Hi, I'd like you to take on a camera-guided robotic lawn mower for people with a small garden who won't bury a boundary wire. It lives outside all season, sits in the sun, gets hosed down by its owner and mows on its own while children and pets may be about. It's a mid-price product: cost matters, but it has to look good on a lawn. We plan 30,000 a year.

It has to pass narrow paths and get under benches, so keep it within 600 mm long, 400 wide and 280 high, and under 11 kg so that anyone can carry it. It should cut at least 180 mm wide, with the height adjustable from 35 mm or lower to 70 or higher without turning the machine over. I want 0.4 m/s or better, slopes of 30%, roots and bed edges of 25 mm, and 2.5 hours on a charge from an 18 V pack. Sealing is IPX6. It must meet IEC 60335-2-107, so think about hands, feet, lifting and a stop button on top. It will touch garden chairs now and then; it should notice and not hit them hard. Blades and battery wear out, and the owner must be able to change both with a screwdriver. It uses our existing dock: two sprung strips under the body, 160 mm apart between centres, touching at 65 mm above the ground, 21 V and 3 A.

We assemble in our own plant and have a plastics shop next door. Around us are the usual suppliers for garden machines: press shops, foundries, machining, rubber, wire, tube, extrusions, plating, painting, electronics, motors and standard parts. Tell me plainly where it falls short.

# The design

## What the garden asks of the wheels, the cutter and the seals

I plan on 9.5 kg, or 93 N. The centre of mass is estimated 92 mm behind the drive axle and 129 mm up.

- **Climbing 30%:** 93 × 0.287 = 27 N, plus about 14 N of drag in grass. At a wheel radius of 100 mm that is 4.1 N m for both wheels.
- **Energy:** 18 V × 5 Ah = 90 Wh, so 2.5 hours allow a mean draw of 36 W.
- **Water:** electronics and motors need one dry room, and the moving cutter passes through its floor.
- **Dock:** the contacts must lie 65 mm up, at 80 mm to each side.

## Three wheels round a 200 mm cut

Two driven 200 mm wheels lead and one 70 mm caster trails. The camera then sits close to the turning centre, and the long end swings over ground it has mostly seen. The price is grip: climbing moves weight onto the caster.

The cutter lies behind the axle. The tyres start 130 mm from the centre line, outside the 100 mm cutting radius, so they don't flatten grass before it is cut. The wheel motors lie in line with their wheels. Each is 92 mm long and ends 18 mm from the centre line, which keeps the mower 363 mm wide.

| Choice | Taken | Alternative | Why it loses |
|---|---|---|---|
| Tail support | one caster | two casters | With one, it tips sideways only at about 33°, even with the caster swung aside (84 mm to the tipping line, 129 mm high) |
| Sensing contact | sliding nose strip | floating shell | 10 mm of float takes the arch from radius 107 to 117, its top to 217 mm, only 4 mm under the fender's crease |
| Blades | three swinging, 3 g each | rigid 200 × 40 × 2 steel bar | At 2,800 rpm the bar brings about 18 J to a stone, one blade 0.8 J |
| Height | straight lift on two rods | swinging arm | An arm pivoted at the rods, 64 mm from the disc's axis, would tilt the disc 23° each way over 50 mm |
| Battery | between cutter and caster | over the axle | The centre of mass would move 19 mm forward (0.7 × 259 / 9.5), and the tail would lift on 30° instead of 35° |

## Driving, cutting and lifting

| Axis | Needed | Provided |
|---|---|---|
| Wheels | 4.1 N m together on 30% | 2 × 3 N m rated, 4.5 peak each; 285°/s gives 0.5 m/s |
| Disc | depends on the grass | 50 W at 2,800 rpm: 0.17 N m rated, 0.4 peak; to be tested in tall grass |
| Lift | about 24 N | 80 N rated at 3 mm/s |

Each wheel shaft runs in a 608 and a 698 bearing, 15.5 mm apart between centres. With the whole weight on one wheel, the outer bearing carries 93 × 36.5 / 15.5 = 219 N, against a static rating of about 0.9 kN.

A blade pulls on its screw with 0.0026 kg × 0.0825 m × 293² = 18 N. An M4 shoulder screw in a brass insert holds it and lets it swing.

The cutter's motor hangs in a cup that slides on two 8 mm rods. The moving parts weigh about 10 N, 70 mm from the screw. The bush centres are 15 mm apart, so each end is loaded by 47 N, and a friction of 0.15 adds 14 N; the bellows' resistance comes on top and must stay within the 56 N left, to be measured. The M8 × 1.25 screw locks itself and needs no brake.

If the wheels push the guard against a stone with 90 N at the highest cut, each rod bends under 144 N × 55 mm / 2 = 4.0 N m. That is about 79 MPa, against a yield point of about 200 MPa for stainless 304. A blow at full speed loads rods, bushes and cup harder, which has still to be worked out.

## Keeping one room dry

Tub and lid close on a 4 mm silicone cord in a 3 mm groove, a squeeze of 25%, with 14 screws. A rubber bellows joins the moving cup to the tub. Lip seals close the three shafts. Stop cap, caster and bumper carry magnets read through the walls, so no wire crosses there. A membrane vent evens out the pressure.

The battery has its own bay, open below, under a gasketed cover with four screws. A 20 mm hole for its lead joins the bay to the dry room, so this gasket must hold as well.

## Hands, feet and chairs

The guard's wall reaches 8 mm below the blades at the sides and back and is open only ahead. A hand can get in there, so the opening needs a comb, to be checked with the standard's probes. Its teeth must still find room: with the cutter fully up, only 5 mm separates the blade tips from the tub. Fences under the skirt come down to 40 mm. The stop cap, or a caster that drops 5 mm when lifted, trips a hardware latch that shuts off every motor bridge. The blade motor then brakes electrically, in an estimated 1.4 s.

The bumper's springs rise from 15 to 66 N over 10 mm and take 0.4 J.

## Materials and tools for 30,000 a year

This volume pays for moulds, so brackets, seats and screw bosses are moulded into large pieces. Walls are drafted and mostly 2.5 to 4 mm thick.

| Pieces | Material | Process | What it asks |
|---|---|---|---|
| Shell, deck, trims, pod, wheel covers, rain sensor, skirt, bumper, stop cap | ASA, for sunlight | injection moulding | gates behind a neighbour or on an edge |
| Keypad bezel, windows | PC | injection moulding | polished faces |
| Tub, lid, guard, rims, battery cover | PP-GF30 | injection moulding | two slides in the tub for the axle openings |
| Axle housings, cup, lift bridge, boot ring, disc, caster frame | PA6-GF30 | injection moulding | axle bearing seats bored, bush seats reamed |
| Lift gear; pinion and caster wheel | acetal; PA6 | injection moulding | teeth in one mould half |
| Tyres | TPE | moulded over the rim | a bead that keys them |
| Boot, key mat, grommets; lid seal | EPDM; silicone | rubber moulding | flash off the sealing lines |
| Gaskets, battery pad | foam, EPDM | die cutting | flat outlines |
| Hubs | aluminium A380 | die casting | one form for wheels and disc, 90,000 a year |
| Blades; keepers; contacts; heat spreader | stainless 420; stainless 304; brass; aluminium | stamping | blades hardened and ground |
| Lift screw; nut | stainless 303; brass | turning | done from bar |
| Caster stem and pin | stainless 304 | cold heading | grooves rolled |

Suppliers make the nine FR4 circuit boards and coil the four springs from stainless 304. Motors, battery pack, camera, display, bearings, bushes, shaft seals, magnets and screws are bought.

## Leads, assembly and service

Only the blade motor's lead moves in use, and it has slack for the 50 mm lift. The leads between lid and tub have loops, so that the lid can be raised to unplug them.

Axle units go into the tub first, then boot, cutter carrier, bridge and boards. The lid arrives with pod, keypad and vision board fitted. Stop cap, skin, skirt, caster, bumper and wheels follow; guard, disc and battery go on last, from below. The owner therefore reaches blades and battery from below, without lifting the lid.

## Against the brief

| Target | Verdict |
|---|---|
| 600 × 400 × 280 mm | met: 543 × 363 × 247 |
| Under 11 kg | met by estimate, 9.5 kg; to be weighed |
| Cut 180 mm wide, 35 to 70 mm high | met: 200 mm, 35 to 80 mm; the lift reaches down to 30 mm, but the controller stops it at 35 mm for the sake of 25 mm edges |
| 0.4 m/s | met: 0.5 m/s |
| 30% slope | torque met; needs a grip of 0.51 (27 N on 52 N of driven-wheel load), or up to 0.79 with the 14 N of drag, to be tested on wet grass; if the tyres slip, they need deeper lugs or more of the weight |
| 25 mm edges | missed if sharp: the caster needs about 91 N of pull, and the wheels give 60 N rated. Below a 33 mm cut the guard's foot would also be too low, so the controller cuts no lower than 35 mm (35 − 8 = 27). The mower still needs a larger caster wheel, sized for the pull that the tyres' grip allows, whose room at the tail has to be worked out. Grip on the edge and the guard's 2 mm to spare are then to be tested on soft, wet lawn |
| 2.5 hours | open with no reserve, as the mean draw isn't known and the wheel brakes will take current to stay released; to be tested with them. Above 36 W the pack needs cells of more than 2.5 Ah |
| IPX6 | to be tested |
| Outside all season, in the sun | ASA skin against sunlight; the heat of pack and electronics in the closed tub has to be worked out |
| No boundary wire | camera fitted; that it keeps the mower on the lawn isn't shown, to be tested |
| IEC 60335-2-107 | missed as long as comb, lift sensor and wheel brakes are lacking; to be tested once they are fitted |
| Gentle contact | missed at full speed: 0.5 m/s carries 1.2 J and the springs take 0.4 J. They suffice only for a square hit below 0.29 m/s with the wheels no longer pushing. So the controller must slow the mower to 0.2 m/s, or 0.19 J, near anything that the camera sees, and stop the wheels when a bumper sensor closes. Whether their push until then fits into the remaining 0.2 J is to be tested; what the camera overlooks is still hit too hard, so the bumper needs at least 30 mm of travel at the same mean force (1.2 J / 40 N, with the wheels' push still to be added), for which room must be found |
| Blades and battery by screwdriver | met; the blade screws need fresh thread lock, or a blade may fly off, so they are bought coated and each blade set brings three new ones |
| Dock | place met: contacts at 65.2 mm, 160 mm apart; strips wider than 12 mm would touch the contacts' screw heads, so I need their width from you, and may have to move the screws. 21 V only just fills five cells (5 × 4.2 V), so what the charging diode's drop costs has to be worked out |
| Mid-price | not costed; parts, moulds and assembly are to be priced before release |

Some further weak spots remain. The bumper senses nothing at the sides or tail, so when turning or backing the controller must let no part of the body go faster than 0.2 m/s, and stop when the wheel motors' currents rise; to be tested. A raised nose is noticed only by the tilt sensor and the motor currents, perhaps too late for a hand beneath; the driven wheels need a lift sensor on the hardware latch, still to be worked out. About 80 mm stays uncut along a wall; whether that will do is yours to say, and still open. With no mechanical wheel brake, the mower creeps when parked on a steep slope and could run into a child, so both wheel motors need a brake that holds without current; its room has to be worked out, as only 18 mm is left between each motor and the centre line.

Five things are not yet in the model that follows, and release waits for them:

1. Comb, lift sensor and wheel brakes, without which someone may be hurt.
2. The larger caster wheel, without which sharp edges stop the mower.
3. The longer bumper travel, without which unseen things are hit too hard.

design.py (build123d, millimetres) builds the pieces and their assembly, and ends with product, the parts list, where each made piece names the folder of its shop programs. Its other words: bodies: what moves as one, the first standing still; joins: how the copies of a body hold; joints: a tree, each at 0 in the pose drawn; lifted: off the floor for this move; stops: copies that meet at the end of a range; couples: gears, screws, belts and cables; rolls: how it runs on the floor; springs: their two ends; cables: drawn only; order: each copy with the way it comes from, and how far; show: about six seconds of the product at work; along: threaded on before the wire is fixed; yearly: how many are made in a year; spec: the ratings, loads, sizes and flows of such a product; drives: what moves each axis; tools: tool points with their payload. Part 1 of 4:

FILE: design.py
"""Camera-guided robotic lawn mower. x forward, y left, z up; the origin lies on the floor under the drive axle."""

import math
from functools import cache
from itertools import accumulate

from build123d import *


# ---------------------------------------------------------------- axes
WHEEL_R = 100
AXLE_Z = WHEEL_R
SPOKE_ANGLE = 14
CUT_LOW, CUT_HIGH = 30, 80  # the lift's stops; the controller cuts no lower than 35
CUT_HEIGHT = 50
CUT_R = 100
DISC_X = -126
CASTER_X, CASTER_TRAIL, CASTER_R, CASTER_DROP = -297, 18, 35, 5
BUMP_TRAVEL = 10  # it ends on the tub's posts, a millimetre ahead of the shell
STOP_PIVOT, STOP_SWING = (-154, 0, 233), 5

# ---------------------------------------------------------------- mouldings and screws
WALL, SKIN_WALL, TUB_WALL = 3, 3.5, 4
DRAFT = 1.5
COVE, TUB_COVE, ROOT = WALL / 2, TUB_WALL / 2, 1  # radii in the inside corners between walls, and at the roots of ribs and bosses
SEAM = 0.3
PRESS, BORED_PRESS, SEAL_PRESS = 0.08, 0.04, 0.2  # interference in a moulded seat, in a bored one, and round a lip seal
GLUE, END_PLAY = 0.1, 0.5
BIG, SMALL = 3.9, 2.9  # thread-forming screws
PILOT = {BIG: 3.1, SMALL: 2.3}
CLEAR = {BIG: 4.6, SMALL: 3.5}
BOSS = {BIG: 8, SMALL: 6}

# ---------------------------------------------------------------- outer skin
# Each character line is a list of stations on the left half, from the middle of the nose to the middle of the tail.
SHELL_TOP = [(117, 0, 187), (117, 46, 188), (111, 81, 192), (96, 100, 200), (74, 111, 210), (41, 117, 221), (0, 120, 225), (-48, 122, 222), (-88, 126, 213),
             (-115, 129, 202), (-140, 134, 191), (-172, 138, 181), (-230, 136, 176), (-283, 126, 174), (-316, 105, 173), (-331, 59, 171), (-335, 0, 170)]
SHELL_LIP = [(126, 0, 186), (126, 48, 187), (119, 86, 191), (102, 107, 200), (78, 119, 211), (43, 126, 222), (0, 129, 227), (-48, 131, 224), (-89, 134, 213),
             (-116, 137, 199), (-141, 140, 187), (-172, 141, 174), (-231, 138, 169), (-285, 127, 167), (-318, 105, 166), (-333, 59, 164), (-337, 0, 163)]
SHELL_CREASE = [(167, 0, 150), (166, 60, 151), (159, 111, 155), (141, 147, 166), (104, 162, 185), (55, 165, 209), (0, 165, 221), (-52, 164, 214), (-96, 160, 193),
                (-119, 157, 178), (-141, 147, 180), (-172, 144, 166), (-232, 140, 158), (-288, 128, 156), (-321, 105, 155), (-336, 58, 154), (-340, 0, 153)]
SHELL_HEM = [(176, 0, 100), (175, 62, 100), (170, 118, 100), (151, 157, 100), (110, 174, 101), (56, 180, 106), (0, 181, 112), (-52, 178, 117), (-99, 172, 120),
             (-122, 167, 122), (-146, 161, 123), (-174, 156, 125), (-236, 146, 128), (-294, 130, 131), (-326, 105, 132), (-344, 58, 133), (-348, 0, 133)]
ARCH_R = 107
DECK_Z = 238
DECK_FLAT = [(22, 0), (21, 23), (17, 42), (10, 54), (-3, 63), (-24, 68), (-50, 70), (-81, 71), (-108, 71), (-127, 71), (-146, 71), (-168, 71), (-200, 71), (-228, 66),
             (-244, 51), (-250, 27), (-252, 0)]
DECK_EDGE = [(43, 0, 230), (42, 30, 230), (37, 55, 230), (27, 71, 230), (11, 82, 229), (-13, 88, 227), (-45, 91, 225), (-80, 92, 223), (-111, 93, 222),
             (-131, 93, 221), (-152, 93, 220), (-176, 93, 218), (-217, 92, 214), (-253, 85, 210), (-272, 68, 208), (-281, 36, 207), (-283, 0, 207)]
GATE_NOTCH = (1.8, 9, 0.8)  # depth behind the deck's edge, width, and what is left above it
RING_CREST = [(54, 0, 237), (52, 33, 237), (46, 60, 237), (35, 78, 237), (16, 90, 235), (-12, 96, 233), (-45, 99, 231), (-80, 100, 228), (-111, 100, 227),
              (-131, 100, 226), (-152, 100, 225), (-177, 100, 223), (-219, 99, 219), (-259, 93, 215), (-282, 74, 212), (-292, 38, 210), (-295, 0, 209)]
RING_FLANK = (3.5, 3)  # outward and down from the crest to the surround
# Skirt stations run from the wheel arch to the middle of the tail.
FLARE_TOP = [(-106, 176, 72), (-124, 173, 74), (-146, 165, 80), (-174, 158, 89), (-236, 147, 97), (-294, 131, 99), (-327, 106, 100), (-345, 58, 100), (-349, 0, 100)]
FLARE_FOOT = [(-105, 177, 70), (-124, 175, 71), (-146, 172, 72), (-174, 169, 73), (-238, 160, 76), (-299, 141, 78), (-332, 115, 79), (-351, 61, 80), (-355, 0, 80)]
SKIRT_FOOT = [(-103, 178, 54), (-124, 176, 54), (-146, 174, 54), (-174, 171, 55), (-238, 161, 57), (-299, 142, 58), (-333, 116, 59), (-352, 61, 60), (-356, 0, 60)]
BUMPER_EDGE = [(187, 0), (186, 62), (180, 122), (160, 166), (124, 181), (108, 181)]
BUMPER_INNER = [(170, 0), (169, 62), (165, 116), (148, 153), (122, 172), (108, 172)]
PANEL_X, PANEL_SIZE, PANEL_RISE, PANEL_BLEND = -184, (88, 94), 8, 11
KEYPAD_X, KEYPAD_SIZE, KEYPAD_R = -32, (72, 80), 10
DISPLAY_X, DISPLAY_SIZE = -18, (30, 52)
OK_KEY_X, OK_KEY_D = -51, 18
KEYS, KEY_SIZE = [(x, y) for x in (-44, -57.5) for y in (-25, 25)], (11, 15)
STOP_X, STOP_SIZE, STOP_R, STOP_RISE = -97, (42, 74), 8, 9
STOP_RIM = (2.5, 2)  # width and height, on the deck
RAIN_X, RAIN_D, RAIN_PITCH, RAIN_DISH = -239, 16, 5.5, (7, 11, 0.8)
VENTS, VENT_X, VENT_PITCH, VENT_SIZE = 13, 38.5, 7, (4.5, 1.6)
# Pod sections: height and x of the back, half widths at the back and at x = POD_REACH, corner radius, fall toward the front.
POD_Z, POD_REACH = 169, 165
POD_SECTIONS = [(POD_Z, 90, 53, 27, 14, 0), (205, 91, 52, 26, 14, 0), (231, 116, 43, 22, 14, 12)]
POD_EDGE = 10
POD_RELIEF = (0.5, 6, 2)  # depth, width and height
POD_BROW, POD_LOOK = (151, 220), 19
POD_WINDOW = (46, 16)
TYRE_Y, TYRE_W, TYRE_R, RIM_R = 150, 40, 93, 86
LUGS, LUG_W = 16, (7, 4)
COVER_R, COVER_FACE, COVER_FLOOR, CAP_D = 88.5, 23, 20.4, 44
RIM_END = COVER_FLOOR - 2.4  # the cover lies on it
SCOOP_R, SCOOP = 62, (78, 36, 3.5)
SPOKE_TIP, SPOKE_WAIST, SPOKE_WINDOW = (84, 21), 41, [(33, 13), (79, 17)]

# ---------------------------------------------------------------- hidden flanges of the skin
SHELL_FLANGE = [(94, 0, 182), (92, 42, 183), (80, 64, 186), (71, 80, 193), (57, 93, 203), (33, 103, 214), (0, 107, 218), (-48, 109, 215), (-88, 110, 206),
                (-115, 111, 195), (-140, 112, 184), (-172, 112, 175), (-228, 110, 170), (-272, 102, 168), (-297, 84, 167), (-304, 48, 166), (-305, 0, 166)]
SURROUND_FLANGE = [(27, 0), (26, 22), (23, 39), (16, 50), (3, 55), (-20, 57), (-50, 57), (-81, 57), (-108, 57), (-127, 57), (-146, 57), (-168, 57), (-200, 57), (-231, 56),
                   (-252, 46), (-260, 24), (-261, 0)]
SKIRT_LEDGE = [(-105, 122), (-124, 122), (-146, 122), (-174, 122), (-230, 121), (-284, 117), (-317, 99), (-335, 54), (-338, 0)]
SKIRT_FLANGE = [(-104, 103), (-124, 103), (-146, 103), (-174, 103), (-228, 103), (-280, 102), (-309, 93), (-323, 54), (-323, 0)]
SKIRT_Z, SKIRT_LAND = 118, 8
FENCE_X, FENCE_Y, FENCE_Z, FENCE_GUSSETS = (-215, -108), 119, 40, (-205, -160, -115)
DECK_SCREWS = [(-16, 66, 222.5), (-120, 66, 217), (-212, 65, 210)]  # x, y and the level of the seat; each is mirrored
SURROUND_SCREWS = [(93, 71, 190.5), (-313, 45, 169.5)]
TOWER_SCREWS = [(-162, 121, 182), (-236, 119, 173.5)]
NOSE_SCREW = (122, 115, 166)
PAD_D, PAD_H = 12, 7.5

# ---------------------------------------------------------------- chassis
TUB = (-320, 140, -100, 100, 36)  # back, front, right, left, corner radius
SEAL_Z, FLOOR_Z, TROUGH_Z = 142, 108, 66
FLANGE_W, FLANGE_T = 7, 5.5
CORD_D, GROOVE, GROOVE_OUT = 4, (5, 3), 1.8
TROUGH, TROUGH_ARCH = (-38, 36), (59, 79)  # back and front; half width and level of its raised middle
GUARD_GAP, TUB_EDGE = 3, 3
TUB_RIBS = [((-259, 51), (-259, 97), 118), ((-208, 59), (-208, 97), 118), ((-317, 43), (-281.5, 43), 118), ((-246, 59.5), (-149, 58), 118), ((-314, 76), (-96, 76), 118),
            ((-236.5, 0), (-204, 0), 115.5), ((-126, 54), (-126, 97), 122), ((-106, 50), (-88, 97), 122),
            ((-146, 50), (-164, 97), 122), ((-78, 26), (-38, 48), 118), ((38, 22), (137, 22), 118), ((62, 22), (62, 97), 118)]  # from, to and top; each is mirrored
LID_SCREWS = [(150.5, 62), (52, 110.5), (-52, 110.5), (-125, 110.5), (-198, 110.5), (-268, 110.5), (-330.5, 36)]
SKIRT_SCREWS = [LID_SCREWS[3], LID_SCREWS[5], LID_SCREWS[6]]
# The pack stands between cutter and caster, where it holds the tail down; its bay opens downward
BAY, BAY_Z, BAY_WALL = (-283, -235, -52, 52, 6), 104, 2.6
BAY_X = (BAY[0] + BAY[1]) / 2
BAY_SCREWS = [(BAY_X + x, 59.5) for x in (-13, 13)]
BAY_GASKET, BAY_COVER_RIM = (2, 1.2), 14  # the gasket free and squeezed; the depth of the rim under it
BAY_COVER_Z = BAY_Z - BAY_GASKET[1]
BATTERY_SIZE, BATTERY_SOCKET, BATTERY_LEAD = (40, 95, 70), (10, 10, 10), (-255, -30)
BATTERY_TOP = FLOOR_Z + BATTERY_SIZE[2]
BAY_WEDGE = 3  # wedges in the bay's top lead the pack in and centre it
BAY_WEDGES = [at for s in (1, -1) for k in (1, -1) for at in ((s * (BATTERY_SIZE[0] + BAY_WEDGE) / 2, k * 15), (k * 10, s * (BATTERY_SIZE[1] + BAY_WEDGE) / 2))]
ROOF_Z, NOSE_Z, TAIL_Z, HUMP_Z, PLINTH_Z = 156, POD_Z - 1, 195, 218, 233.8
HUMP, NOSE, TAIL, PLINTH = (-254, 17, -52, 52, 20), (-20, 150, -61, 61, 6), (-290, -226, -70, 70, 12), (-74, 10, -46, 46, 12)
POD_FRONT = 136  # of its seat on the lid
VENT_AT = (-137, 80)
POD_SCREW = (107, 31, 198)
CONTACT_Y, CONTACT_SIZE, CONTACT_SCREW, CONTACT_TAB = 80, (40, 30, 0.8), (13, 9), (6.3, 14)
GROMMET_HOLE, GROMMET_FLANGE, GROMMET_H = 12, (16, 1), 5
RAIN_SEAT, RAIN_RING = DECK_Z - 5.5, (12, 1.5)
MAT_T, KEY_WEB = 1.6, (1.3, 0.6)  # the key mat; width and thickness of the web round a key
MAT_TONGUE, MAT_GROOVE, MAT_LIP = (2, 2), (1.6, 3), (1.4, 2.6)  # width and depth
MAT_SQUEEZE = 0.25
FORK_X, FORK_Y, BATTERY_FORK_Y, FORK_TOP = (-176, -114), 66, -84, 136  # forks that hold the leads beside the cutter
RAIN_FORKS = [(-241, 13, 90), (-222, 38, 0), (-130, 38, 0)]  # x, y and heading

# ---------------------------------------------------------------- wheel drive; sizes along the axle are from the centre plane, those of the free bearing and the seal from the motor's face
SHAFT_D, SHAFT_FLAT, SHAFT_PLAY = 8, 3, 0.02
MOTOR_FACE, MOTOR_D, MOTOR_LENGTH, MOTOR_FLANGE, MOTOR_PCD = 110, 32, 92, (47, 4), 40
SPIGOT_D, COLLAR_D, HOUSING_PCD, HOUSING_T = 52, 58.6, 72, 3.5
FIXED_BEARING = (8, 22, 7, 12.5)  # 608: bore, outside, width, inner ring
FREE_BEARING, FREE_BEARING_AT = (8, 19, 6, 11.5), 16  # 698
AXLE_SEAL_AT = 24
LIP_SEAL = (8, 16, 3)
HUB_SPIGOT, HUB_FLANGE, HUB_BOSS, HUB_PCD = (17, 3), (40, 6), 3, 29
HUB_BORE = (SHAFT_D + 0.06, SHAFT_FLAT + 0.03)
HUB_SEAT = TYRE_Y - WALL
HOOK_R, PEG_R, PEG_D = 31, 27.5, 4

# ---------------------------------------------------------------- cutter; heights are above the blades for what moves with them, and above the floor for what is fixed
BLADE, BLADE_EYE, BLADE_BEVEL, BLADE_LAND, BLADE_PIVOT, SHOULDER_D = (35, 18, 0.6), 6, 20, 0.1, 76, 5.5
DISC_R, DISC_UNDER, DISC_SEAT = 88, 1, 8.5
GUARD_R, GUARD_Z, GUARD_T, GUARD_PCD, GUARD_EYE, GUARD_COLLAR = 106.5, 15.4, 2.5, 61.6, 47, 5.4
GUARD_FRONT, GUARD_MOUTH, GUARD_FOOT, GUARD_RAMP = 102, 4, -8, (58, 78)
BOOT_T, BOOT_GAP, BOOT_R, BOOT_FOLDS, BOOT_BEND = 1.2, 1.6, (40, 48), 5, 0.8
BOOT_BEAD = (1.2, 0.4, 0.9)  # on the upper flange: width at its foot and at its crest, and height
CUP_Z = GUARD_Z + GUARD_T + BOOT_GAP
CUP_R, ARM_Z, WEB_Z, GUIDE_Z = 36, 100, 118, (87, 112)
CUP_SEAL_Z = CUP_Z - 0.6
CUT_MOTOR, CUT_MOTOR_PCD, MOTOR_GASKET = (50, 54), 36, (1, 0.8)  # the gasket free and squeezed
CUT_MOTOR_Z = CUP_Z + WALL + MOTOR_GASKET[1]
WELL_R, WELL_Z, RING_PCD, RING_SKIRT, RING_EAR = 52, 124, 126, 9, 16
ROD_X, ROD_Y, ROD_D, ROD_LENGTH = -190, 20, 8, 90
BUSH = (8, 10, 8, 15, 1)  # bore, outside, length, flange and its thickness; ISO 3547 sizes, for a seat of 10 H7
BUSH_OVER = (0.1, 0.04)  # bore and outside as delivered; pressed in, the bore closes to 8.06
LIFT_X, LIFT_D, LIFT_PITCH, NUT_SIZE, NUT_EDGE = -196, 8, 1.25, (12, 8), 0.6
LIFT_BEARING = (5, 13, 4, 7.6)  # 695
LIFT_PRESS, LIFT_SEAT_PLAY = 0.006, 0.04  # the inner rings are pressed on the screw's 5 m5 journals; the outer rings slide into their seats
MODULE, GEAR_TEETH, PINION_TEETH, GEAR_W, GEAR_FLAT = 1, 40, 20, 7, 2
PINION_ANGLE, GEAR_CENTRES = 225, MODULE * (GEAR_TEETH + PINION_TEETH) / 2
PINION_AT = LIFT_X + GEAR_CENTRES * math.cos(math.radians(PINION_ANGLE)), GEAR_CENTRES * math.sin(math.radians(PINION_ANGLE))
LIFT_MOTOR, LIFT_MOTOR_PCD = (28, 58), 20
SOCKET_Z = CUT_LOW + GUIDE_Z[0]
ROD_Z = FLOOR_Z - 1.5
BRIDGE_Z = ROD_Z + ROD_LENGTH + END_PLAY
GEAR_Z = BRIDGE_Z + 6
LEGS, LEG_Z, LEG_SOCKET = [(-216, 26), (-200, -38)], 123, 2.5
HEIGHT_BOARD, HEIGHT_BOARD_Y, HEIGHT_BOARD_Z = (18, 94), 41.5, FLOOR_Z + TUB_WALL
HEIGHT_MAGNET_Y, HEIGHT_MAGNET_Z = 33.5, 104

# ---------------------------------------------------------------- caster
CASTER_W, FORK_GAP, FORK_W, FORK_FRONT, FORK_Z = 26, 27, 35, 11, (74, 78, 86)
STEM_COLLAR, BRACKET_Z, STEM_TOP = (12, 2), (89, 114), 126.5
CLIP_GROOVE = (7, 0.95)  # for a DIN 6799 7 clip
CASTER_PLATE, CASTER_SCREWS = (-19, 12, -40, 40, 5), [(x, y) for x in (-10, 6) for y in (-35, 35)]
CASTER_TOWER = (26, 54, 130.5)

# ---------------------------------------------------------------- bumper and stop cap
BUMPER_Z = (80, 99)
BUMP_WEB = (BUMPER_Z[1] - WALL, BUMPER_Z[1])
BUMP_POSTS, BUMP_POST_Y, BUMP_POST_D, KEEPER = (98, 122), 87, 8, (40, 20, 1.5)
BUMP_SPRING_X, BUMP_SPRING_Y, BUMP_SPRING_D, BUMP_WIRE = (82.5, 112.5), 70.5, 8, 1
BUMP_BLOCK = (10, 8.6)
BUMP_MAGNET_X = BUMP_SPRING_X[1] + BUMP_BLOCK[0] / 2
STOP_ARM_Y, STOP_ARM_T, STOP_BAR_D = 23, 3, 4
STOP_SPRING_D, STOP_WIRE, STOP_GUIDE_D, STOP_SEAT = 11, 0.7, 7.2, (8.6, 4.2, 3)  # the seat's outside, bore and height
STOP_MAGNET_Y, STOP_MAGNET_Z = 4, HUMP_Z + 5.5
MAGNET, SMALL_MAGNET, LONG_MAGNET = (6, 3), (5, 3), (6, 5)  # N42, south pole toward the sensor; that of the height points up

# ---------------------------------------------------------------- boards
PCB = 1.6
MAIN_AT, MAIN_SIZE, MAIN_HOLES = (17, 0, 121), (138, 160), [(x, y) for x in (-63, 63) for y in (-74, 74)] + [(-63, 0), (25, 0)]
# The Hall switches close by 20 mT and open by 11. The stop cap gives 9 and 27 mT, the caster 6 and 25, the bumper 8 and 34, the cutter 31.
HALL_SIZE, HALL_HOLES, HALL_STAND, HALL_PITCH = (40, 22), [(-15.5, 7.5), (15.5, 7.5)], 2.2, 4.4
BUMP_HALL_X = 109
VISION_AT, VISION_SIZE, VISION_HOLES = (54, 0, 159), (66, 88), [(x, y) for x in (-27, 27) for y in (-38, 38)]
DISPLAY_Z, DISPLAY_BOARD, DISPLAY_HOLES = 223.8, (73, 80), [(x, side * y) for x, y in ((-62, 12), (-34, 34), (-6, 34)) for side in (1, -1)]
LCD_SIZE, SWITCH_H = (34, 58, 5), 2.5
CAMERA_BOARD, CAMERA_HOLES, CAMERA_BACK, LED_Y = (57, 18), [(-24, 0), (24, 0)], 9, 14
MAIN_WINDOW, PROCESSOR, ANTENNA = (16, 26), (14, 14, 1.2), (10, 30, 0.6)
THERMAL_PAD = (2, 1.5)  # free and squeezed
SPREADER_Z = VISION_AT[2] + PROCESSOR[2] + THERMAL_PAD[1]
# Sockets, in each board's own coordinates
MAIN_SOCKETS = {"battery": (58, 0), "left contact": (-22, 72), "right contact": (22, -72), "left motor": (-7, 32), "right motor": (-7, -32), "blade motor": (-58, -30),
                "lift motor": (-58, -58), "height": (-60, 58), "caster": (-60, 40), "stop": (-60, 22), "display": (-33, 6), "vision": (24, 28), "left bumper": (60, 46),
                "right bumper": (60, -46)}
VISION_SOCKETS = {"main": (12, -28), "camera": (28, 0), "antenna": (22, 22)}
DISPLAY_SOCKETS = {"main": (20, 0), "rain": (-22, 30)}
HALL_SOCKET, HEIGHT_SOCKET, CAMERA_SOCKET = (0, -7), (0, -29), (0, -4)
PLUG_HEIGHT = 7

# ================================================================ modelling helpers
UP = Vector(0, 0, 1)
KNOTS = [0, *accumulate(math.dist(a, b) for a, b in zip(SHELL_TOP, SHELL_TOP[1:]))]
SPLIT = 7  # the station where nose and tail meet


def line(stations, z=None):
    return [Vector(*p) if z is None else Vector(p[0], p[1], z) for p in stations]


def flipped(p):
    return Vector(p.X, -p.Y, p.Z)


def along(points):
    """The direction of a character line at each of its stations."""
    first = flipped(points[1]) if abs(points[0].Y) < 1e-6 else points[0]
    padded = [first, *points, flipped(points[-2])]
    return [((b - a).normalized() if (b - a).length else Vector()) + (c - b).normalized() for a, b, c in zip(padded, padded[1:], padded[2:])]


def outward(points):
    return [Vector(t.Y, -t.X, 0).normalized() for t in along(points)]


def moved(points, out=0.0, up=0.0):
    """The line shifted outward and upward."""
    return [p + n * out + UP * up for p, n in zip(points, outward(points))]


def normals(points, inner, outer):
    """The skin's outward normal along points, where it runs from the line inner to the line outer."""
    return [(b - a).cross(t).normalized() for a, b, t in zip(inner, outer, along(points))]


def crown(inner, outer, rise):
    """The line halfway between two others, raised by a share of their distance."""
    middle = [(a + b) / 2 for a, b in zip(inner, outer)]
    rises = rise if isinstance(rise, list) else [rise] * len(middle)
    return [m + n * (b - a).length * r for m, n, a, b, r in zip(middle, normals(middle, inner, outer), inner, outer, rises)]


def under(before, points, after, depth):
    """The line that lies depth below both faces that meet at points."""
    pairs = zip(normals(points, before, points), normals(points, points, after))
    return [p - (m + n) * (depth / (1 + m.dot(n))) for p, (m, n) in zip(points, pairs)]


def sunk(points, ways, depth):
    return [p - n * depth for p, n in zip(points, ways)]


def spline(points, knots, ends=None):
    return Edge.make_spline(points, ends, parameters=[k - knots[0] for k in knots], scale=False)


def slope_at(points, k):
    """The line's rate of change at station k, from its two neighbours."""
    a, b = KNOTS[k] - KNOTS[k - 1], KNOTS[k + 1] - KNOTS[k]
    return ((points[k] - points[k - 1]) * (b / a) + (points[k + 1] - points[k]) * (a / b)) / (a + b)


def tail(points, start=None):
    """The part of a line that runs round the back, from left to right."""
    knots = KNOTS[-len(points):]
    return spline(points + [flipped(p) for p in points[-2::-1]], knots + [2 * knots[-1] - k for k in knots[-2::-1]], start and [start, -flipped(start)])


def ring(points):
    """A closed smooth wire through the stations and their mirror images: nose and tail."""
    front, knots, way = points[:SPLIT + 1], KNOTS[:SPLIT + 1], slope_at(points, SPLIT)
    nose = spline([flipped(p) for p in front[:0:-1]] + front, [-k for k in knots[:0:-1]] + knots, [-flipped(way), way])
    return Wire([nose, tail(points[SPLIT:], way)])


def band(*wires):
    """The faces lofted through two wires (straight) or three (crowned)."""
    if len(wires) == 2:
        return [Face.make_surface_from_curves(a, b) for a, b in zip(*(w.edges() for w in wires))]
    return list(Shell.make_loft(wires).faces())


def bands(*wires):
    return [f for pair in zip(wires, wires[1:]) for f in band(*pair)]


def sewn(faces):
    solid = Solid(Shell(faces))
    return solid if solid.volume > 0 else Solid(solid.wrapped.Complemented())


def both(spots):
    """Each spot on the left, and its mirror image on the right."""
    return [(x, side * y, *rest) for x, y, *rest in spots for side in (1, -1)]


def circle_of(count, diameter, start=0, about=(0, 0)):
    angles = [math.radians(start + 360 * k / count) for k in range(count)]
    return [(about[0] + diameter / 2 * math.cos(a), about[1] + diameter / 2 * math.sin(a)) for a in angles]


def run(height, draft=DRAFT):
    """How far a drafted wall leans over its height."""
    return abs(height) * math.tan(math.radians(draft))


def peg(d, root, tip, at=(0, 0), draft=1.0):
    """A round boss or core pin along z: d at its tip, thicker toward its root."""
    plane, length = Plane((at[0], at[1], root), x_dir=(1, 0, 0), z_dir=(0, 0, tip - root)), abs(tip - root)
    return Solid.make_cone(d / 2 + run(length, draft), d / 2, length, plane) if draft else Solid.make_cylinder(d / 2, length, plane)


def rod(d, z0, z1, at=(0, 0)):
    return peg(d, z0, z1, at, 0)


def outline(x0, x1, y0, y1, r=0, grow=0):
    """A rectangle with round corners, as a face on z = 0."""
    with BuildSketch() as sketch:
        with Locations(((x0 + x1) / 2, (y0 + y1) / 2)):
            size = x1 - x0 + 2 * grow, y1 - y0 + 2 * grow
            RectangleRounded(*size, r + grow) if r and r + grow > 0 else Rectangle(*size)
    return sketch.face()


def centred(size, r=0, at=(0, 0), grow=0):
    return outline(at[0] - size[0] / 2, at[0] + size[0] / 2, at[1] - size[1] / 2, at[1] + size[1] / 2, r, grow)


def polygon(points, r=0):
    """A polygon as a face on z = 0; r rounds all its corners, or each by its own radius."""
    anticlockwise = sum(a[0] * b[1] - a[1] * b[0] for a, b in zip(points, points[1:] + points[:1])) > 0
    with BuildSketch() as sketch:
        Polygon(*(points if anticlockwise else points[::-1]), align=None)
        for point, radius in zip(points, r if isinstance(r, list) else [r] * len(points)):
            if radius:
                fillet(sketch.vertices().sort_by_distance((*point, 0))[0], radius)
    return sketch.face()


def drafted(face, root, tip, draft=DRAFT):
    """The face, lying at the level root, drawn to the level tip and narrowing on the way."""
    if draft and tip < root:
        return drafted(face, -root, -tip, draft).mirror(Plane.XY)
    face = Pos(0, 0, root) * (face if face.normal_at().Z * (tip - root) > 0 else -face)
    return Solid.extrude_taper(face, (0, 0, tip - root), draft) if draft else Solid.extrude(face, (0, 0, tip - root))


def rib(a, b, root, tip, thick=1.8):
    """A drafted rib from the spot a to the spot b."""
    angle = math.degrees(math.atan2(b[1] - a[1], b[0] - a[0]))
    return Pos(a[0], a[1]) * Rot(0, 0, angle) * drafted(outline(0, math.dist(a[:2], b[:2]), -thick / 2, thick / 2), root, tip, 0.6)


def turned(profile, r=0):
    """The solid of revolution of (radius, z) points about z."""
    return Solid.revolve(Plane.XZ * polygon(profile, r), 360, Axis.Z)


def lofted(faces, ruled=True):
    return Solid.make_loft([f.outer_wire() for f in faces], ruled)


def join(*solids):
    add(list(solids))


def cut(*solids):
    add(list(solids), mode=Mode.SUBTRACT)


def sharp_edges(solid, where, side=1):
    """The solid's sharp inside corners, or with side -1 its outside edges, of those whose middle lies where asked."""
    sides = {}
    for face in solid.faces():
        for edge in face.edges():
            if edge.length > 1e-3 and where(edge @ 0.5):
                sides.setdefault(edge, []).append((normal := face.normal_at(edge @ 0.5), normal.cross(edge % 0.5)))
    return [edge for edge, pair in sides.items() if len(pair) == 2 and pair[0][0].get_angle(pair[1][0]) > 20 and side * pair[0][1].dot(pair[1][0]) > 0]


def cove(piece, radius, where=lambda middle: True):
    """Rounds the inside corners of the piece being built."""
    fillet(sharp_edges(piece.part, where), radius)


def on(*levels):
    return lambda middle: any(abs(middle.Z - z) < 0.01 for z in levels)


def near(spots, reach):
    return lambda middle: any(math.hypot(middle.X - x, middle.Y - y) < reach + 0.1 for x, y, *_ in spots)


def softened(solid, radius, end=-1):
    """The solid with the edge of its top rounded, or with end 0 that of its bottom."""
    return solid.fillet(radius, solid.edges().group_by(Axis.Z)[end])


def pilot(size, mouth, floor, at):
    """The cored hole for a thread-forming screw, with its lead-in."""
    way, r = math.copysign(1, floor - mouth), PILOT[size] / 2 + 0.05
    return Pos(at[0], at[1]) * turned([(0, mouth), (r + 0.5, mouth), (r, mouth + way * 0.8), (r - run(floor - mouth, 0.6), floor), (0, floor)])


def seat(d, mouth, floor, at=(0, 0)):
    """The straight bore for a bearing, bush, seal or rod, with its lead-in."""
    way = math.copysign(1, floor - mouth)
    return Pos(at[0], at[1]) * turned([(0, mouth), (d / 2 + 0.4, mouth), (d / 2, mouth + way * 0.5), (d / 2, floor), (0, floor)])


def bosses(size, spots, root, tip):
    return [peg(BOSS[size], root + math.copysign(0.5, root - tip), tip, at) for at in spots]


def pilots(size, spots, root, tip, sink=1):
    """The holes of those bosses, cored down to just past their root."""
    return [pilot(size, tip, root + math.copysign(sink, root - tip), at) for at in spots]


def sensor_posts(spots, front, back):
    """Low bosses for a sensor board on the front of a wall; their blind ends stand out of its back."""
    way = math.copysign(1, front - back)
    tip = front + way * HALL_STAND
    return [peg(BOSS[SMALL], root, end, at) for at in spots for root, end in ((front - way, tip), (back + way, tip - way * 9))]


def sensor_pilots(spots, front, back):
    way = math.copysign(1, front - back)
    return [pilot(SMALL, front + way * HALL_STAND, front + way * (HALL_STAND - 7), at) for at in spots]


def lead_fork(x, y, heading, gap, root, tip):
    """Two blades between which a lead is pressed."""
    return [Pos(x, y) * Rot(0, 0, heading) * rib((-4, side * (gap / 2 + 1.1)), (4, side * (gap / 2 + 1.1)), root, tip, 2.2) for side in (1, -1)]


def sloped_bosses(piece, faces, spots):
    """Bosses that hang from a sloping wall, whose inside the faces are, down to each spot's level."""
    posts, holes = [], []
    for x, y, z in spots:
        point, normal = next(hit for f in faces for hit in f.find_intersection_points(Axis((x, y, 0), (0, 0, 1))))
        normal = normal if normal.Z > 0 else -normal
        below = lambda solid, depth: solid.split(Plane(point + normal * depth, z_dir=normal), Keep.BOTTOM)
        posts.append(below(peg(BOSS[BIG], point.Z + 12, z, (x, y)), 1))
        holes.append(below(pilot(BIG, z, point.Z + 12, (x, y)), 0.3))
    join(*posts)
    cove(piece, ROOT, near(spots, BOSS[BIG] / 2 + 1))
    cut(*holes)


def screw_pads(piece, spots):
    """Level seats through a sloping flange, each with its hole."""
    join(*(rod(PAD_D, z - PAD_H, z, (x, y)) for x, y, z in spots))
    fillet([edge for edge in sharp_edges(piece.part, near(spots, PAD_D / 2)) if edge.is_closed], ROOT)
    cut(*(hole for x, y, z in spots for hole in (peg(CLEAR[BIG], z + 1, z - PAD_H - 1, (x, y)), peg(BOSS[BIG] + 1.4, z + 4, z, (x, y), 3))))


# ================================================================ outer skin
def ring_foot():
    return moved(line(RING_CREST), RING_FLANK[0], -RING_FLANK[1])


@cache
def surround_slope():
    """The surround's crown line, and at the shell's edge its uphill direction and its normal."""
    top = line(SHELL_TOP)
    middle = crown(ring_foot(), top, 0.035)
    uphill = [(m * 4 - t * 3 - f).normalized() for m, t, f in zip(middle, top, ring_foot())]
    square = normals(top, [t + u for t, u in zip(top, uphill)], top)
    return middle, [t.normalized().cross(n) * -1 for t, n in zip(along(top), square)], square


def pod_outline(section, inset=0.0):
    z, back, wide, narrow, r, fall = section
    corners = [(back + inset, inset - wide), (POD_REACH, inset - narrow), (POD_REACH, narrow - inset), (back + inset, wide - inset)]
    return Pos(back, 0, z) * Rot(0, fall, 0) * Pos(-back, 0) * polygon(corners, [r - inset, 0, 0, r - inset])


# The pod's face: its z looks forward and down, its x to the left.
POD_PLANE = Plane((POD_BROW[0], 0, POD_BROW[1]), x_dir=(0, 1, 0), z_dir=(math.cos(math.radians(POD_LOOK)), 0, -math.sin(math.radians(POD_LOOK))))
POD_EYE = POD_PLANE.location * Pos(0, -15)


def make_shell():
    top, lip, crease, hem = line(SHELL_TOP), line(SHELL_LIP), line(SHELL_CREASE), line(SHELL_HEM)
    fender = crown(lip, crease, [0.06] * 7 + [0.06, 0.05, 0.02] + [0.005] * 7)
    _, uphill, square = surround_slope()
    step = sunk(top, square, SKIN_WALL + SEAM)
    ledge = [p + u * 5 for p, u in zip(step, uphill)]
    flange = line(SHELL_FLANGE)
    step_under = [p - u * 1.2 - n * 2 for p, u, n in zip(step, uphill, square)]
    inside = under(top, lip, fender, SKIN_WALL), under(lip, fender, crease, SKIN_WALL), under(fender, crease, hem, SKIN_WALL)
    # Behind the crease a blend runs from the ceiling into the side wall
    foot = moved(hem, -SKIN_WALL)
    above, below = ([p + (q - p).normalized() * SKIN_WALL / 2 for p, q in zip(inside[2], toward)] for toward in (inside[1], foot))
    blend = above, [(a + p * 2 + b) / 4 for a, p, b in zip(above, inside[2], below)], below
    with BuildPart() as shell:
        ceiling = band(*map(ring, (*inside[:2], above)))
        join(sewn(bands(*map(ring, (inside[0], step_under, moved(ledge, 0, -2.9), moved(flange, -0.2, -2.6), flange, ledge, step, top, lip)))
                  + band(*map(ring, (lip, fender, crease))) + bands(*map(ring, (crease, hem, foot, below))) + band(*map(ring, blend)) + ceiling))
        cove(shell, ROOT, lambda p: p.X < SHELL_TOP[0][0])
        cut(*(Pos(0, 0, AXLE_Z) * Rot(90 * side, 0, 0) * Rot(0, 0, -90 * side) * rod(2 * ARCH_R, 150, 200) for side in (1, -1)))
        # The notch leaves room to lift the shell off the pod
        _, pod_back, wide, narrow, _, _ = POD_SECTIONS[0]
        half = lambda x: wide + 1.5 + (narrow - wide) * (x - pod_back) / (POD_REACH - pod_back)
        cut(drafted(polygon([(x, side * half(x)) for side, xs in ((-1, (75, 142)), (1, (142, 75))) for x in xs], [0, 3, 3, 0]), 200, 160, 1))
        screw_pads(shell, both(SURROUND_SCREWS + TOWER_SCREWS))
        sloped_bosses(shell, ceiling, both([NOSE_SCREW]))
    return shell.part


def make_surround():
    middle, uphill, square = surround_slope()
    edge = [p + u * SEAM for p, u in zip(line(SHELL_TOP), uphill)]
    foot = moved(ring_foot(), 0, -0.1)
    shelf = moved(foot, -4)
    well = [Vector(p.X, p.Y, e[2] - 6) for p, e in zip(moved(shelf, -0.8), DECK_EDGE)]
    flange = [Vector(x, y, p.Z) for (x, y), p in zip(SURROUND_FLANGE, well)]
    # The hidden edge is broken, to clear the radius in the shell's rebate
    heel = sunk(edge, square, SKIN_WALL - 0.6)
    inside = [p + u * 0.6 for p, u in zip(sunk(edge, square, SKIN_WALL), uphill)], under(foot, middle, edge, SKIN_WALL), [Vector(p.X, p.Y, f.Z - 3.6) for p, f in zip(moved(shelf, 2.6), foot)]
    with BuildPart() as surround:
        ceiling = band(*map(ring, inside))
        join(sewn(band(*map(ring, (edge, middle, foot))) + ceiling + bands(ring(inside[0]), ring(heel), ring(edge))
                  + bands(*map(ring, (foot, shelf, well, flange, moved(flange, -0.2, -2.6), moved(well, 2.6, -2.6), inside[2])))))
        cove(surround, ROOT)
        foot_of_pod = Pos(0, 0, -POD_Z) * pod_outline(POD_SECTIONS[0], -0.3)
        cut(drafted(foot_of_pod, POD_Z, 225, 0.5))
        screw_pads(surround, both(DECK_SCREWS))
        sloped_bosses(surround, ceiling, both(SURROUND_SCREWS + TOWER_SCREWS))
    return surround.part


def make_deck_ring():
    edge, foot = line(DECK_EDGE), ring_foot()
    # A low upright land stands in place of a knife edge at the foot
    section = (foot, moved(foot, -0.05, 0.8), line(RING_CREST), moved(edge, SEAM + 0.2), moved(edge, SEAM, -2.6), moved(edge, -2.5, -2.6), moved(edge, -2.7, -4.2),
               moved(edge, 1.5, -4.2), moved(foot, -4.4), foot)
    with BuildPart() as deck_ring:
        join(sewn(bands(*map(ring, section))))
        # A notch under the tail clears the stub of the deck's gate
        (x, _, z), (depth, width, cover) = DECK_EDGE[-1], GATE_NOTCH
        cut(drafted(outline(x - depth, x + 6, -width / 2, width / 2, 1), z - 6, z - cover, 3))
    return deck_ring.part


def panel_section(grow, z):
    """The raised panel's outline: a square with bowed sides and full corners."""
    a, b = PANEL_SIZE[0] / 2 + grow, PANEL_SIZE[1] / 2 + grow
    full = lambda v: math.copysign(abs(v) ** 0.58, v)
    points = [(PANEL_X + a * full(math.cos(t)), b * full(math.sin(t)), z) for t in (math.radians(d + q) for q in range(0, 360, 90) for d in (0, 9, 26, 45, 64, 81))]
    return Wire([Edge.make_spline(points, periodic=True, parameters=list(range(len(points) + 1)))])


def make_deck():
    flat, edge = line(DECK_FLAT, DECK_Z), line(DECK_EDGE)
    slope = crown(flat, edge, 0.03)
    inside = moved(flat, -0.8, -WALL), under(flat, slope, edge, WALL), moved(edge, -1.5, -2.5)
    blend = [(PANEL_BLEND, 0), (PANEL_BLEND * 0.42, PANEL_RISE * 0.36), (0, PANEL_RISE)]
    with BuildPart() as deck:
        faces = band(*map(ring, (flat, slope, edge))) + bands(*map(ring, (edge, moved(edge, 0.1, -2.5), inside[2]))) + band(*map(ring, inside))
        for rim, shrink, drop in ((flat, 0, 0), (inside[0], 1, WALL)):
            panel = [panel_section(grow - shrink, DECK_Z + rise - drop) for grow, rise in blend]
            faces += [Face(ring(rim), [panel[0]]), *band(*panel), Face(panel[-1])]
        join(sewn(faces))
        cove(deck, COVE)
        rim = drafted(centred(STOP_SIZE, STOP_R, (STOP_X, 0), 1.3 + STOP_RIM[0]), DECK_Z, DECK_Z + STOP_RIM[1], 15)
        join(rim.fillet(1, rim.edges().group_by(Axis.Z)[-1]))
        # Two ribs keep the stop cap's bar in its forks
        x, _, z = STOP_PIVOT
        join(*(rib((x - 6, y), (x + 6, y), DECK_Z + PANEL_RISE - WALL, z + STOP_BAR_D / 2 + 0.3, 2) for y in (5 - STOP_ARM_Y, STOP_ARM_Y - 5)))
        cut(drafted(centred(KEYPAD_SIZE, KEYPAD_R, (KEYPAD_X, 0), SEAM + 0.2), DECK_Z + 1, DECK_Z - 5, 2),
            drafted(centred(STOP_SIZE, STOP_R, (STOP_X, 0), 1.1), DECK_Z + STOP_RIM[1], DECK_Z - 5, 2),
            peg(RAIN_D + 1, DECK_Z + 9, DECK_Z - 5, (RAIN_X, 0), 2))
        vents = [(k - (VENTS - 1) / 2) * VENT_PITCH for k in range(VENTS)]
        cut(*(drafted(centred(VENT_SIZE, 0, (VENT_X - y * y / 600, y), 0.2), DECK_Z + 1, DECK_Z - 14, 1) for y in vents))
        join(*(peg(BOSS[BIG], DECK_Z - 2, z, (x, y)) for x, y, z in both(DECK_SCREWS)))
        cove(deck, ROOT, lambda p: p.X < 0 and abs(p.Z - DECK_Z) > 0.5)
        cut(*(pilot(BIG, z, DECK_Z - 2.4, (x, y)) for x, y, z in both(DECK_SCREWS)))
    return deck.part


def make_skirt():
    seam = moved([Vector(0.5 - ARCH_R, 170.5, 120.5)] + line(SHELL_HEM[9:]), 0, -SEAM)
    outer = [seam, line(FLARE_TOP), line(FLARE_FOOT), line(SKIRT_FOOT)]
    inner = [moved(outer[3], -3.3), moved(outer[2], -3.4, -1.2), moved(outer[1], -3.5, -1), moved(seam, -SKIN_WALL, -SKIN_WALL), moved(seam, -SKIN_WALL - 2.4, -SKIN_WALL)]
    land, ledge, flange = moved(seam, -SKIRT_LAND), line(SKIRT_LEDGE, SKIRT_Z), line(SKIRT_FLANGE, SKIRT_Z)
    heel = [Vector(p.X, p.Y, SKIRT_Z - WALL) for p in under(flange, ledge, land, WALL)]
    section = [*outer, *inner, heel, moved(flange, -0.2, -WALL), flange, ledge, land]
    # Both ends lie in one plane that leans away from the tyre
    section = [[Vector(seam[0].X + (seam[0].Z - p[0].Z) * 0.055, p[0].Y, p[0].Z), *p[1:]] for p in section]
    with BuildPart() as skirt:
        ends = [Face(Wire.make_polygon([side(p[0]) for p in section])) for side in (Vector, flipped)]
        join(sewn(bands(*(Wire([tail(p)]) for p in section + section[:1])) + ends))
        cove(skirt, ROOT, lambda p: p.Z > SKIRT_Z + 1)
        cove(skirt, COVE, on(SKIRT_Z))
        # A fence on each side of the cutter stops fingers and toes that come under the foot
        root, reach = SKIRT_Z - 0.3, FENCE_Y + 9
        for side in (1, -1):
            join(rib(*((x, side * FENCE_Y) for x in FENCE_X), root, FENCE_Z, 3.4))
            slope = Plane((0, side * reach, root), z_dir=(0, side * 12, -1))
            join(*(rib((x, side * FENCE_Y), (x, side * (reach + 1)), root, FENCE_Z + 20, 2.8).split(slope, Keep.BOTTOM) for x in FENCE_GUSSETS))
        cove(skirt, ROOT, lambda p: p.X > FENCE_X[0] - 1 and abs(p.Y) < reach + 1)
        cut(*(rod(CLEAR[BIG] + 0.6, SKIRT_Z - 5, SKIRT_Z + 1, at) for at in both(SKIRT_SCREWS)))
    return skirt.part


def bumper_line(stations, out, z):
    points = moved(line(stations, z), out)
    points[-1] = Vector(stations[-1][0] + (z - BUMPER_Z[0]) * 0.06, stations[-1][1] + out, z)
    knots = [0, *accumulate(math.dist(a, b) for a, b in zip(BUMPER_EDGE, BUMPER_EDGE[1:]))]
    return spline([flipped(p) for p in points[:0:-1]] + points, [-k for k in knots[:0:-1]] + knots)


def make_bumper():
    low, top = BUMPER_Z
    section = [(BUMPER_EDGE, 0, low), (BUMPER_EDGE, -0.6, top - 6), (BUMPER_EDGE, -2, top - 3), (BUMPER_INNER, 4, top), (BUMPER_INNER, 0, top),
               (BUMPER_INNER, 0.2, top - WALL), (BUMPER_INNER, 3.4, top - WALL), (BUMPER_EDGE, -3.7, top - 5.8), (BUMPER_EDGE, -2.7, low)]
    edges = [bumper_line(*row) for row in section]
    floor, deck = BUMP_WEB
    # The web and its two arms slide under the tub's nose
    arm_back, arm_in, arm_out = BUMP_SPRING_X[0], BUMP_SPRING_Y - 5.5, BUMP_POST_Y + 16
    (rear, front), post = BUMP_POSTS, BUMP_POST_D / 2
    web = [(150, arm_in), (arm_back, arm_in), (arm_back, arm_out), (128, arm_out + 4), (140, 163), (150, 154), (160, 138), (167, 116.5), (171, 62), (172, 0)]
    with BuildPart() as bumper:
        ends = [Face(Wire.make_polygon([e @ end for e in edges])) for end in (0, 1)]
        join(sewn(bands(*(Wire([e]) for e in edges + edges[:1])) + ends))
        cove(bumper, COVE, lambda p: p.Z < floor - 1)
        join(drafted(polygon(web + [(x, -y) for x, y in web[-2::-1]]), floor, deck, 0))
        for side in (1, -1):
            for y, nose in ((arm_in + 1.5, 183.4), (arm_out - 1.5, 181)):
                join(rib((arm_back + 1, side * y), (nose, side * y), floor + 0.2, floor - 9, 2.2).split(Plane((nose - 2.4, 0, floor), z_dir=(1, 0, 1)), Keep.BOTTOM))
            # Only the front post guides; the slot is wide at the rear one, so that each side can give by itself
            slots = outline(rear - post, front - post, -post - 2.5, post + 2.5, 2), outline(rear, front + BUMP_TRAVEL + post, -post - 0.5, post + 0.5, post)
            cut(*(drafted(Pos(0, side * BUMP_POST_Y) * slot, floor, deck, 0) for slot in slots))
            # A notch under the shell's hem clears the wheel when that side gives
            cut(drafted(polygon([(x, side * y) for x, y in ((104, 169), (119, 169), (112, 174.8), (104, 174.8))]), deck + 1, floor - 1, 1))
            # The spring presses on a block that carries the magnet
            magnet_at = (BUMP_MAGNET_X, side * BUMP_SPRING_Y)
            join(drafted(centred(BUMP_BLOCK, 0, magnet_at), deck, FLOOR_Z - 0.6, 0.6))
            cut(rod(MAGNET[0] + GLUE, FLOOR_Z - 0.6 - MAGNET[1], FLOOR_Z, magnet_at), peg(4.4, floor, FLOOR_Z - 5.6, magnet_at))
    return bumper.part


@cache
def pod_body(inset=0.0):
    """The pod's outer form, or the room that lies inset within it."""
    shifts = (1, 1), (0.4, 1), (1, 0.9)  # down and inward at each section, as shares of the inset
    with BuildPart() as body:
        join(lofted([Pos(0, 0, -drop * inset) * pod_outline(s, share * inset) for s, (drop, share) in zip(POD_SECTIONS, shifts)]))
        roof = body.faces().sort_by(Axis.Z)[-1]
        fillet(roof.edges().sort_by(Axis.X)[:-1], POD_EDGE - inset)
    return body.part.solid()


def make_pod_hood():
    with BuildPart() as hood:
        join(pod_body())
        cut(pod_body(2.5))
        split(bisect_by=POD_PLANE.offset(-2.5), keep=Keep.BOTTOM)
        cove(hood, 2)
        join(*(peg(BOSS[BIG], 232, z, (x, y)) & pod_body(1) for x, y, z in both([POD_SCREW])))
        cove(hood, 1.2)
        cut(*(pilot(BIG, z, z + 28, (x, y)) & pod_body(2.8) for x, y, z in both([POD_SCREW])))
        # The parting line steps up over a shallow relief in the foot, so that the gate stands clear of the gasket
        back, (depth, width, height) = POD_SECTIONS[0][1], POD_RELIEF
        cut(drafted(polygon([(back - 2, -width / 2 - 2), (back + depth, -width / 2), (back + depth, width / 2), (back - 2, width / 2 + 2)]), POD_Z, POD_Z + height, 3))
    return hood.part


def make_pod_face():
    """Built about the camera's axis, with its outside on z = 0."""
    seat = (POD_EYE.inverse() * pod_body().split(POD_PLANE.offset(-2.5), Keep.BOTTOM)).faces().filter_by(Plane.XY).sort_by(Axis.Z)[-1]
    with BuildPart() as face:
        join(Solid.extrude(seat, (0, 0, 2.5)))
        split(bisect_by=Plane(POD_EYE.inverse() * Pos(0, 0, POD_Z)), keep=Keep.TOP)
        # The window's seat has a notch for its gate mark
        cut(drafted(centred(POD_WINDOW, 5, grow=0.2), 0, -1.2, 0), drafted(centred((1.6, 4), 0.4, (POD_WINDOW[0] / 2, 0)), 0, -1.2, 0))
        # Socket of the camera, light shields and bosses of its board
        join(drafted(centred((12.4, 12.4), 1), -2.5, -CAMERA_BACK, 1), *(peg(9.4, -2.5, -CAMERA_BACK + 2, (y, 0)) for y in (-LED_Y, LED_Y)))
        cut(drafted(centred((9, 9)), -CAMERA_BACK, -3, 0.6), rod(6, -4, 0), *(peg(6, 0, -CAMERA_BACK, (y, 0), 4) for y in (-LED_Y, LED_Y)))
        join(*bosses(SMALL, CAMERA_HOLES, -2.5, -CAMERA_BACK))
        cut(*pilots(SMALL, CAMERA_HOLES, -2.5, -CAMERA_BACK, 0.6))
    return face.part


def make_pod_window():
    with BuildPart() as window:
        join(drafted(centred(POD_WINDOW, 5), -1.2, 0, 2))
    return window.part


# ================================================================ keypad, stop cap and rain sensor
def key_shapes(grow, root, tip, draft):
    return [peg(OK_KEY_D + 2 * grow, root, tip, (OK_KEY_X, 0), draft), *(drafted(centred(KEY_SIZE, 4.5, at, grow), root, tip, draft) for at in KEYS)]


def key_wells(root, tip, draft):
    """The room in which the keys' webs flex: one for the round key, one for each pair."""
    (front, y), (back, _) = KEYS[1], KEYS[3]
    pairs = [centred((front - back + KEY_SIZE[0], KEY_SIZE[1]), 4.5, at, KEY_WEB[0]) for at in both([((front + back) / 2, y)])]
    return [peg(OK_KEY_D + 0.2 + 2 * KEY_WEB[0], root, tip, (OK_KEY_X, 0), draft), *(drafted(pair, root, tip, draft) for pair in pairs)]


def mat_ring(width, depth, draft=1.0):
    """A ring under the key mat's edge: its tongue, the lid's groove."""
    edge = lambda side: centred(KEYPAD_SIZE, KEYPAD_R, (KEYPAD_X, 0), (side * width - MAT_TONGUE[0]) / 2)
    return drafted(edge(1), PLINTH_Z, PLINTH_Z - depth, draft) - drafted(edge(-1), PLINTH_Z - depth, PLINTH_Z, draft)

def make_keypad_bezel():
    mat_top = PLINTH_Z + MAT_T
    with BuildPart() as bezel:
        join(drafted(centred(KEYPAD_SIZE, KEYPAD_R, (KEYPAD_X, 0)), mat_top, DECK_Z, 2))
        chamfer(bezel.edges().group_by(Axis.Z)[-1], 0.4)
        cut(drafted(centred(DISPLAY_SIZE, 1.5, (DISPLAY_X, 0)), mat_top, DECK_Z, 0), *key_shapes(0.3, mat_top, DECK_Z, 0))
        # The seat of the window's flange leaves room for its gate mark
        cut(drafted(centred(DISPLAY_SIZE, 1.5, (DISPLAY_X, 0), 2.1), mat_top, mat_top + 1.2, 0))
        # Each peg has a shoulder that squeezes the mat round its hole
        join(*(solid for at in DISPLAY_HOLES for solid in (peg(5.5, mat_top, DISPLAY_Z + PCB, at), peg(8, mat_top, mat_top - MAT_SQUEEZE * MAT_T, at, 10))))
        cut(*(pilot(SMALL, DISPLAY_Z + PCB, mat_top, at) for at in DISPLAY_HOLES))
    return bezel.part


def make_display_window():
    with BuildPart() as window:
        join(drafted(centred(DISPLAY_SIZE, 1.5, grow=1.5), 0, 1.2, 0), drafted(centred(DISPLAY_SIZE, 1.5, grow=-0.1), 1.2, DECK_Z - PLINTH_Z - MAT_T - 0.2, 2))
        # Its spigot squeezes the mat's lip against the lid
        join(drafted(centred(DISPLAY_SIZE, 1.5, grow=MAT_SQUEEZE * MAT_LIP[0] + 0.05), 0, -4, 1))
        chamfer(window.edges().group_by(Axis.Z)[0], 0.5)
        cut(drafted(centred(DISPLAY_SIZE, 1.5, grow=-1.1), -4, 0, 1))
    return window.part


def make_key_mat():
    """It is squeezed at its tongue, at its lip round the window and at each peg of the bezel; the keys ride on its webs and press the switches below."""
    top, web = PLINTH_Z + MAT_T, PLINTH_Z + KEY_WEB[1]
    with BuildPart() as mat:
        join(drafted(centred(KEYPAD_SIZE, KEYPAD_R, (KEYPAD_X, 0)), PLINTH_Z, top, 0))
        cut(*key_wells(top, web, 1))
        join(*key_shapes(0, web, DECK_Z + 0.8, 2))
        chamfer(mat.edges().group_by(Axis.Z)[-1], 0.6)
        join(mat_ring(*MAT_TONGUE), *(peg(5, PLINTH_Z, DISPLAY_Z + PCB + SWITCH_H + 0.3, at, 3) for at in [(OK_KEY_X, 0), *KEYS]))
        join(drafted(centred(DISPLAY_SIZE, 1.5, (DISPLAY_X, 0), MAT_LIP[0]), PLINTH_Z, PLINTH_Z - MAT_LIP[1], 1))
        cut(drafted(centred(DISPLAY_SIZE, 1.5, (DISPLAY_X, 0)), top, PLINTH_Z - MAT_LIP[1], 1), *(rod(5.9, PLINTH_Z, top, at) for at in DISPLAY_HOLES))
    return mat.part


def make_stop_cap():
    """It swings on a bar under the deck, so that a blow on any part of it takes the magnets all the way down."""
    top, flange, (pivot, _, level) = DECK_Z + STOP_RISE, DECK_Z - WALL, STOP_PIVOT
    back, roof, (_, seat_bore, seat_h) = STOP_X - STOP_SIZE[0] / 2, top - 2.2, STOP_SEAT
    section = lambda grow, z: Pos(0, 0, z) * centred(STOP_SIZE, STOP_R, (STOP_X, 0), grow)
    landing = Plane(Pos(STOP_PIVOT) * Rot(0, -STOP_SWING, 0) * Pos(0, 0, HUMP_Z + seat_h - level))
    r, reach = STOP_BAR_D / 2, STOP_ARM_Y + 7
    with BuildPart() as cap:
        join(lofted([section(0.2, level), section(0, top - 6), section(-1, top - 3.8), section(-5, top)]))
        join(drafted(centred((STOP_SIZE[0] - 18, STOP_SIZE[1] + 8), 2, (STOP_X, 0)), level, flange, 2))
        cove(cap, 0.6, on(flange))
        cut(lofted([section(-2, level), section(-2.2, top - 6.5), section(-2.9, top - 5.1), section(-5.9, roof)]))
        cove(cap, 2, lambda p: p.Z > flange + 1)
        # Arms and bar, guides of the springs and the magnets' boss
        journal = (Pos(STOP_PIVOT) * Rot(90, 0, 0) * rod(STOP_BAR_D, -reach, reach)).split(Plane.XY.offset(level), Keep.BOTTOM)
        join(journal & drafted(centred((4 * r, 2 * reach), 0, (pivot, 0)), level, level - 2 * r, 3), drafted(centred((2 * r, 2 * reach), 0, (pivot, 0)), level, level + r, 20))
        for y in (-STOP_ARM_Y, STOP_ARM_Y):
            arm = outline(pivot, back + 1.5, y - STOP_ARM_T / 2, y + STOP_ARM_T / 2)
            join(drafted(arm, level, level + 1.6, 1), drafted(arm, level, level - 7, 1).split(Plane((pivot + 12, 0, level - 7), z_dir=(0.5, 0, 1))))
            join(rib((back + 0.8, y), (STOP_X - 7.5, y), roof + 0.2, level - 7, STOP_ARM_T + 0.4).split(Plane((back + 2, 0, top - 4.4), z_dir=(-1, 0, 1)), Keep.BOTTOM))
            join(peg(STOP_GUIDE_D, roof, HUMP_Z, (STOP_X, y), 0.8).split(landing))
        join(drafted(centred((8, 2 * STOP_MAGNET_Y + 8), 3.8, (STOP_X, 0)), roof, STOP_MAGNET_Z, 0.6))
        cut(drafted(centred((4, 2 * STOP_MAGNET_Y + 4), 1.8, (STOP_X, 0)), STOP_MAGNET_Z, roof, 0.6), *(peg(seat_bore, HUMP_Z, roof, (STOP_X, y), 0.8) for y in (-STOP_ARM_Y, STOP_ARM_Y)))
        cove(cap, 0.8, lambda p: p.Z > flange + 0.5)
        cut(*(rod(SMALL_MAGNET[0] + GLUE, STOP_MAGNET_Z, STOP_MAGNET_Z + SMALL_MAGNET[1], (STOP_X, y)) for y in (-STOP_MAGNET_Y, STOP_MAGNET_Y)))
    return cap.part


def make_rain_sensor():
    """A cap that plugs into an O-ring in the lid's tower, with its flange caught under the deck; z = 0 is its top."""
    r, flange, seat, plug = RAIN_D / 2, -WALL - END_PLAY, RAIN_SEAT - DECK_Z, RAIN_RING[0] / 2
    with BuildPart() as body:
        join(turned([(0, 0), (r - 0.5, 0), (r, -0.6), (r + 0.1, flange), (r + 2, flange), (r + 2.1, seat), (plug + 0.1, seat), (plug, -11.4), (plug - 0.4, -12),
                     (4.4, -12), (4.2, -3), (0, -3)]))
        cut(drafted(centred(RAIN_DISH[:2], 3.4), 0, -RAIN_DISH[2], 35), *(rod(2 + GLUE, -5, 0, (0, y)) for y in (-RAIN_PITCH / 2, RAIN_PITCH / 2)))
    return body.part


# ================================================================ drive wheel: z points outward, z = 0 is the middle of the tread
def rim_barrel():
    half = TYRE_W / 2
    return turned([(0, -half), (RIM_R - run(half), -half), (RIM_R, -2), (RIM_R + 0.9, -1.4), (RIM_R + 1, 0), (RIM_R + 0.9, 1.4), (RIM_R, 2), (RIM_R - run(RIM_END), RIM_END), (0, RIM_END)])


def hook_places():
    return [Rot(0, 0, 60 + 120 * k) for k in range(3)]


def make_wheel_rim():
    half, inner = TYRE_W / 2, RIM_R - WALL - 0.4
    with BuildPart() as rim:
        join(rim_barrel())
        cut(peg(2 * inner, half, 0, draft=1), peg(2 * inner, -half, -WALL, draft=1))
        join(peg(50, -WALL, -18))
        cut(peg(HUB_FLANGE[0] + 5, -18, -WALL))
        # The outer ribs stand between the inner ones, so that no lump forms where they cross the web
        join(*(rib(a, b, -WALL, -16, 2.4) for a, b in zip(circle_of(12, 48, 15), circle_of(12, 2 * inner + 2, 15))))
        join(peg(80, 0, 14) - peg(75.6, 14, 0), *(rib(a, b, 0, 12, 2.4) for a, b in zip(circle_of(24, 78, 7.5), circle_of(24, 2 * inner + 2, 7.5))))
        cove(rim, COVE, lambda p: math.hypot(p.X, p.Y) < inner + 1)
        cut(rod(HUB_SPIGOT[0] + 0.3, -WALL, 0), *(rod(4.5, -WALL, 0, at) for at in circle_of(3, HUB_PCD)))
        cut(*(place * drafted(outline(HOOK_R - 3.6, HOOK_R + 0.1, -4.6, 4.6), -WALL - COVE, 0, 0) for place in hook_places()))
    return rim.part
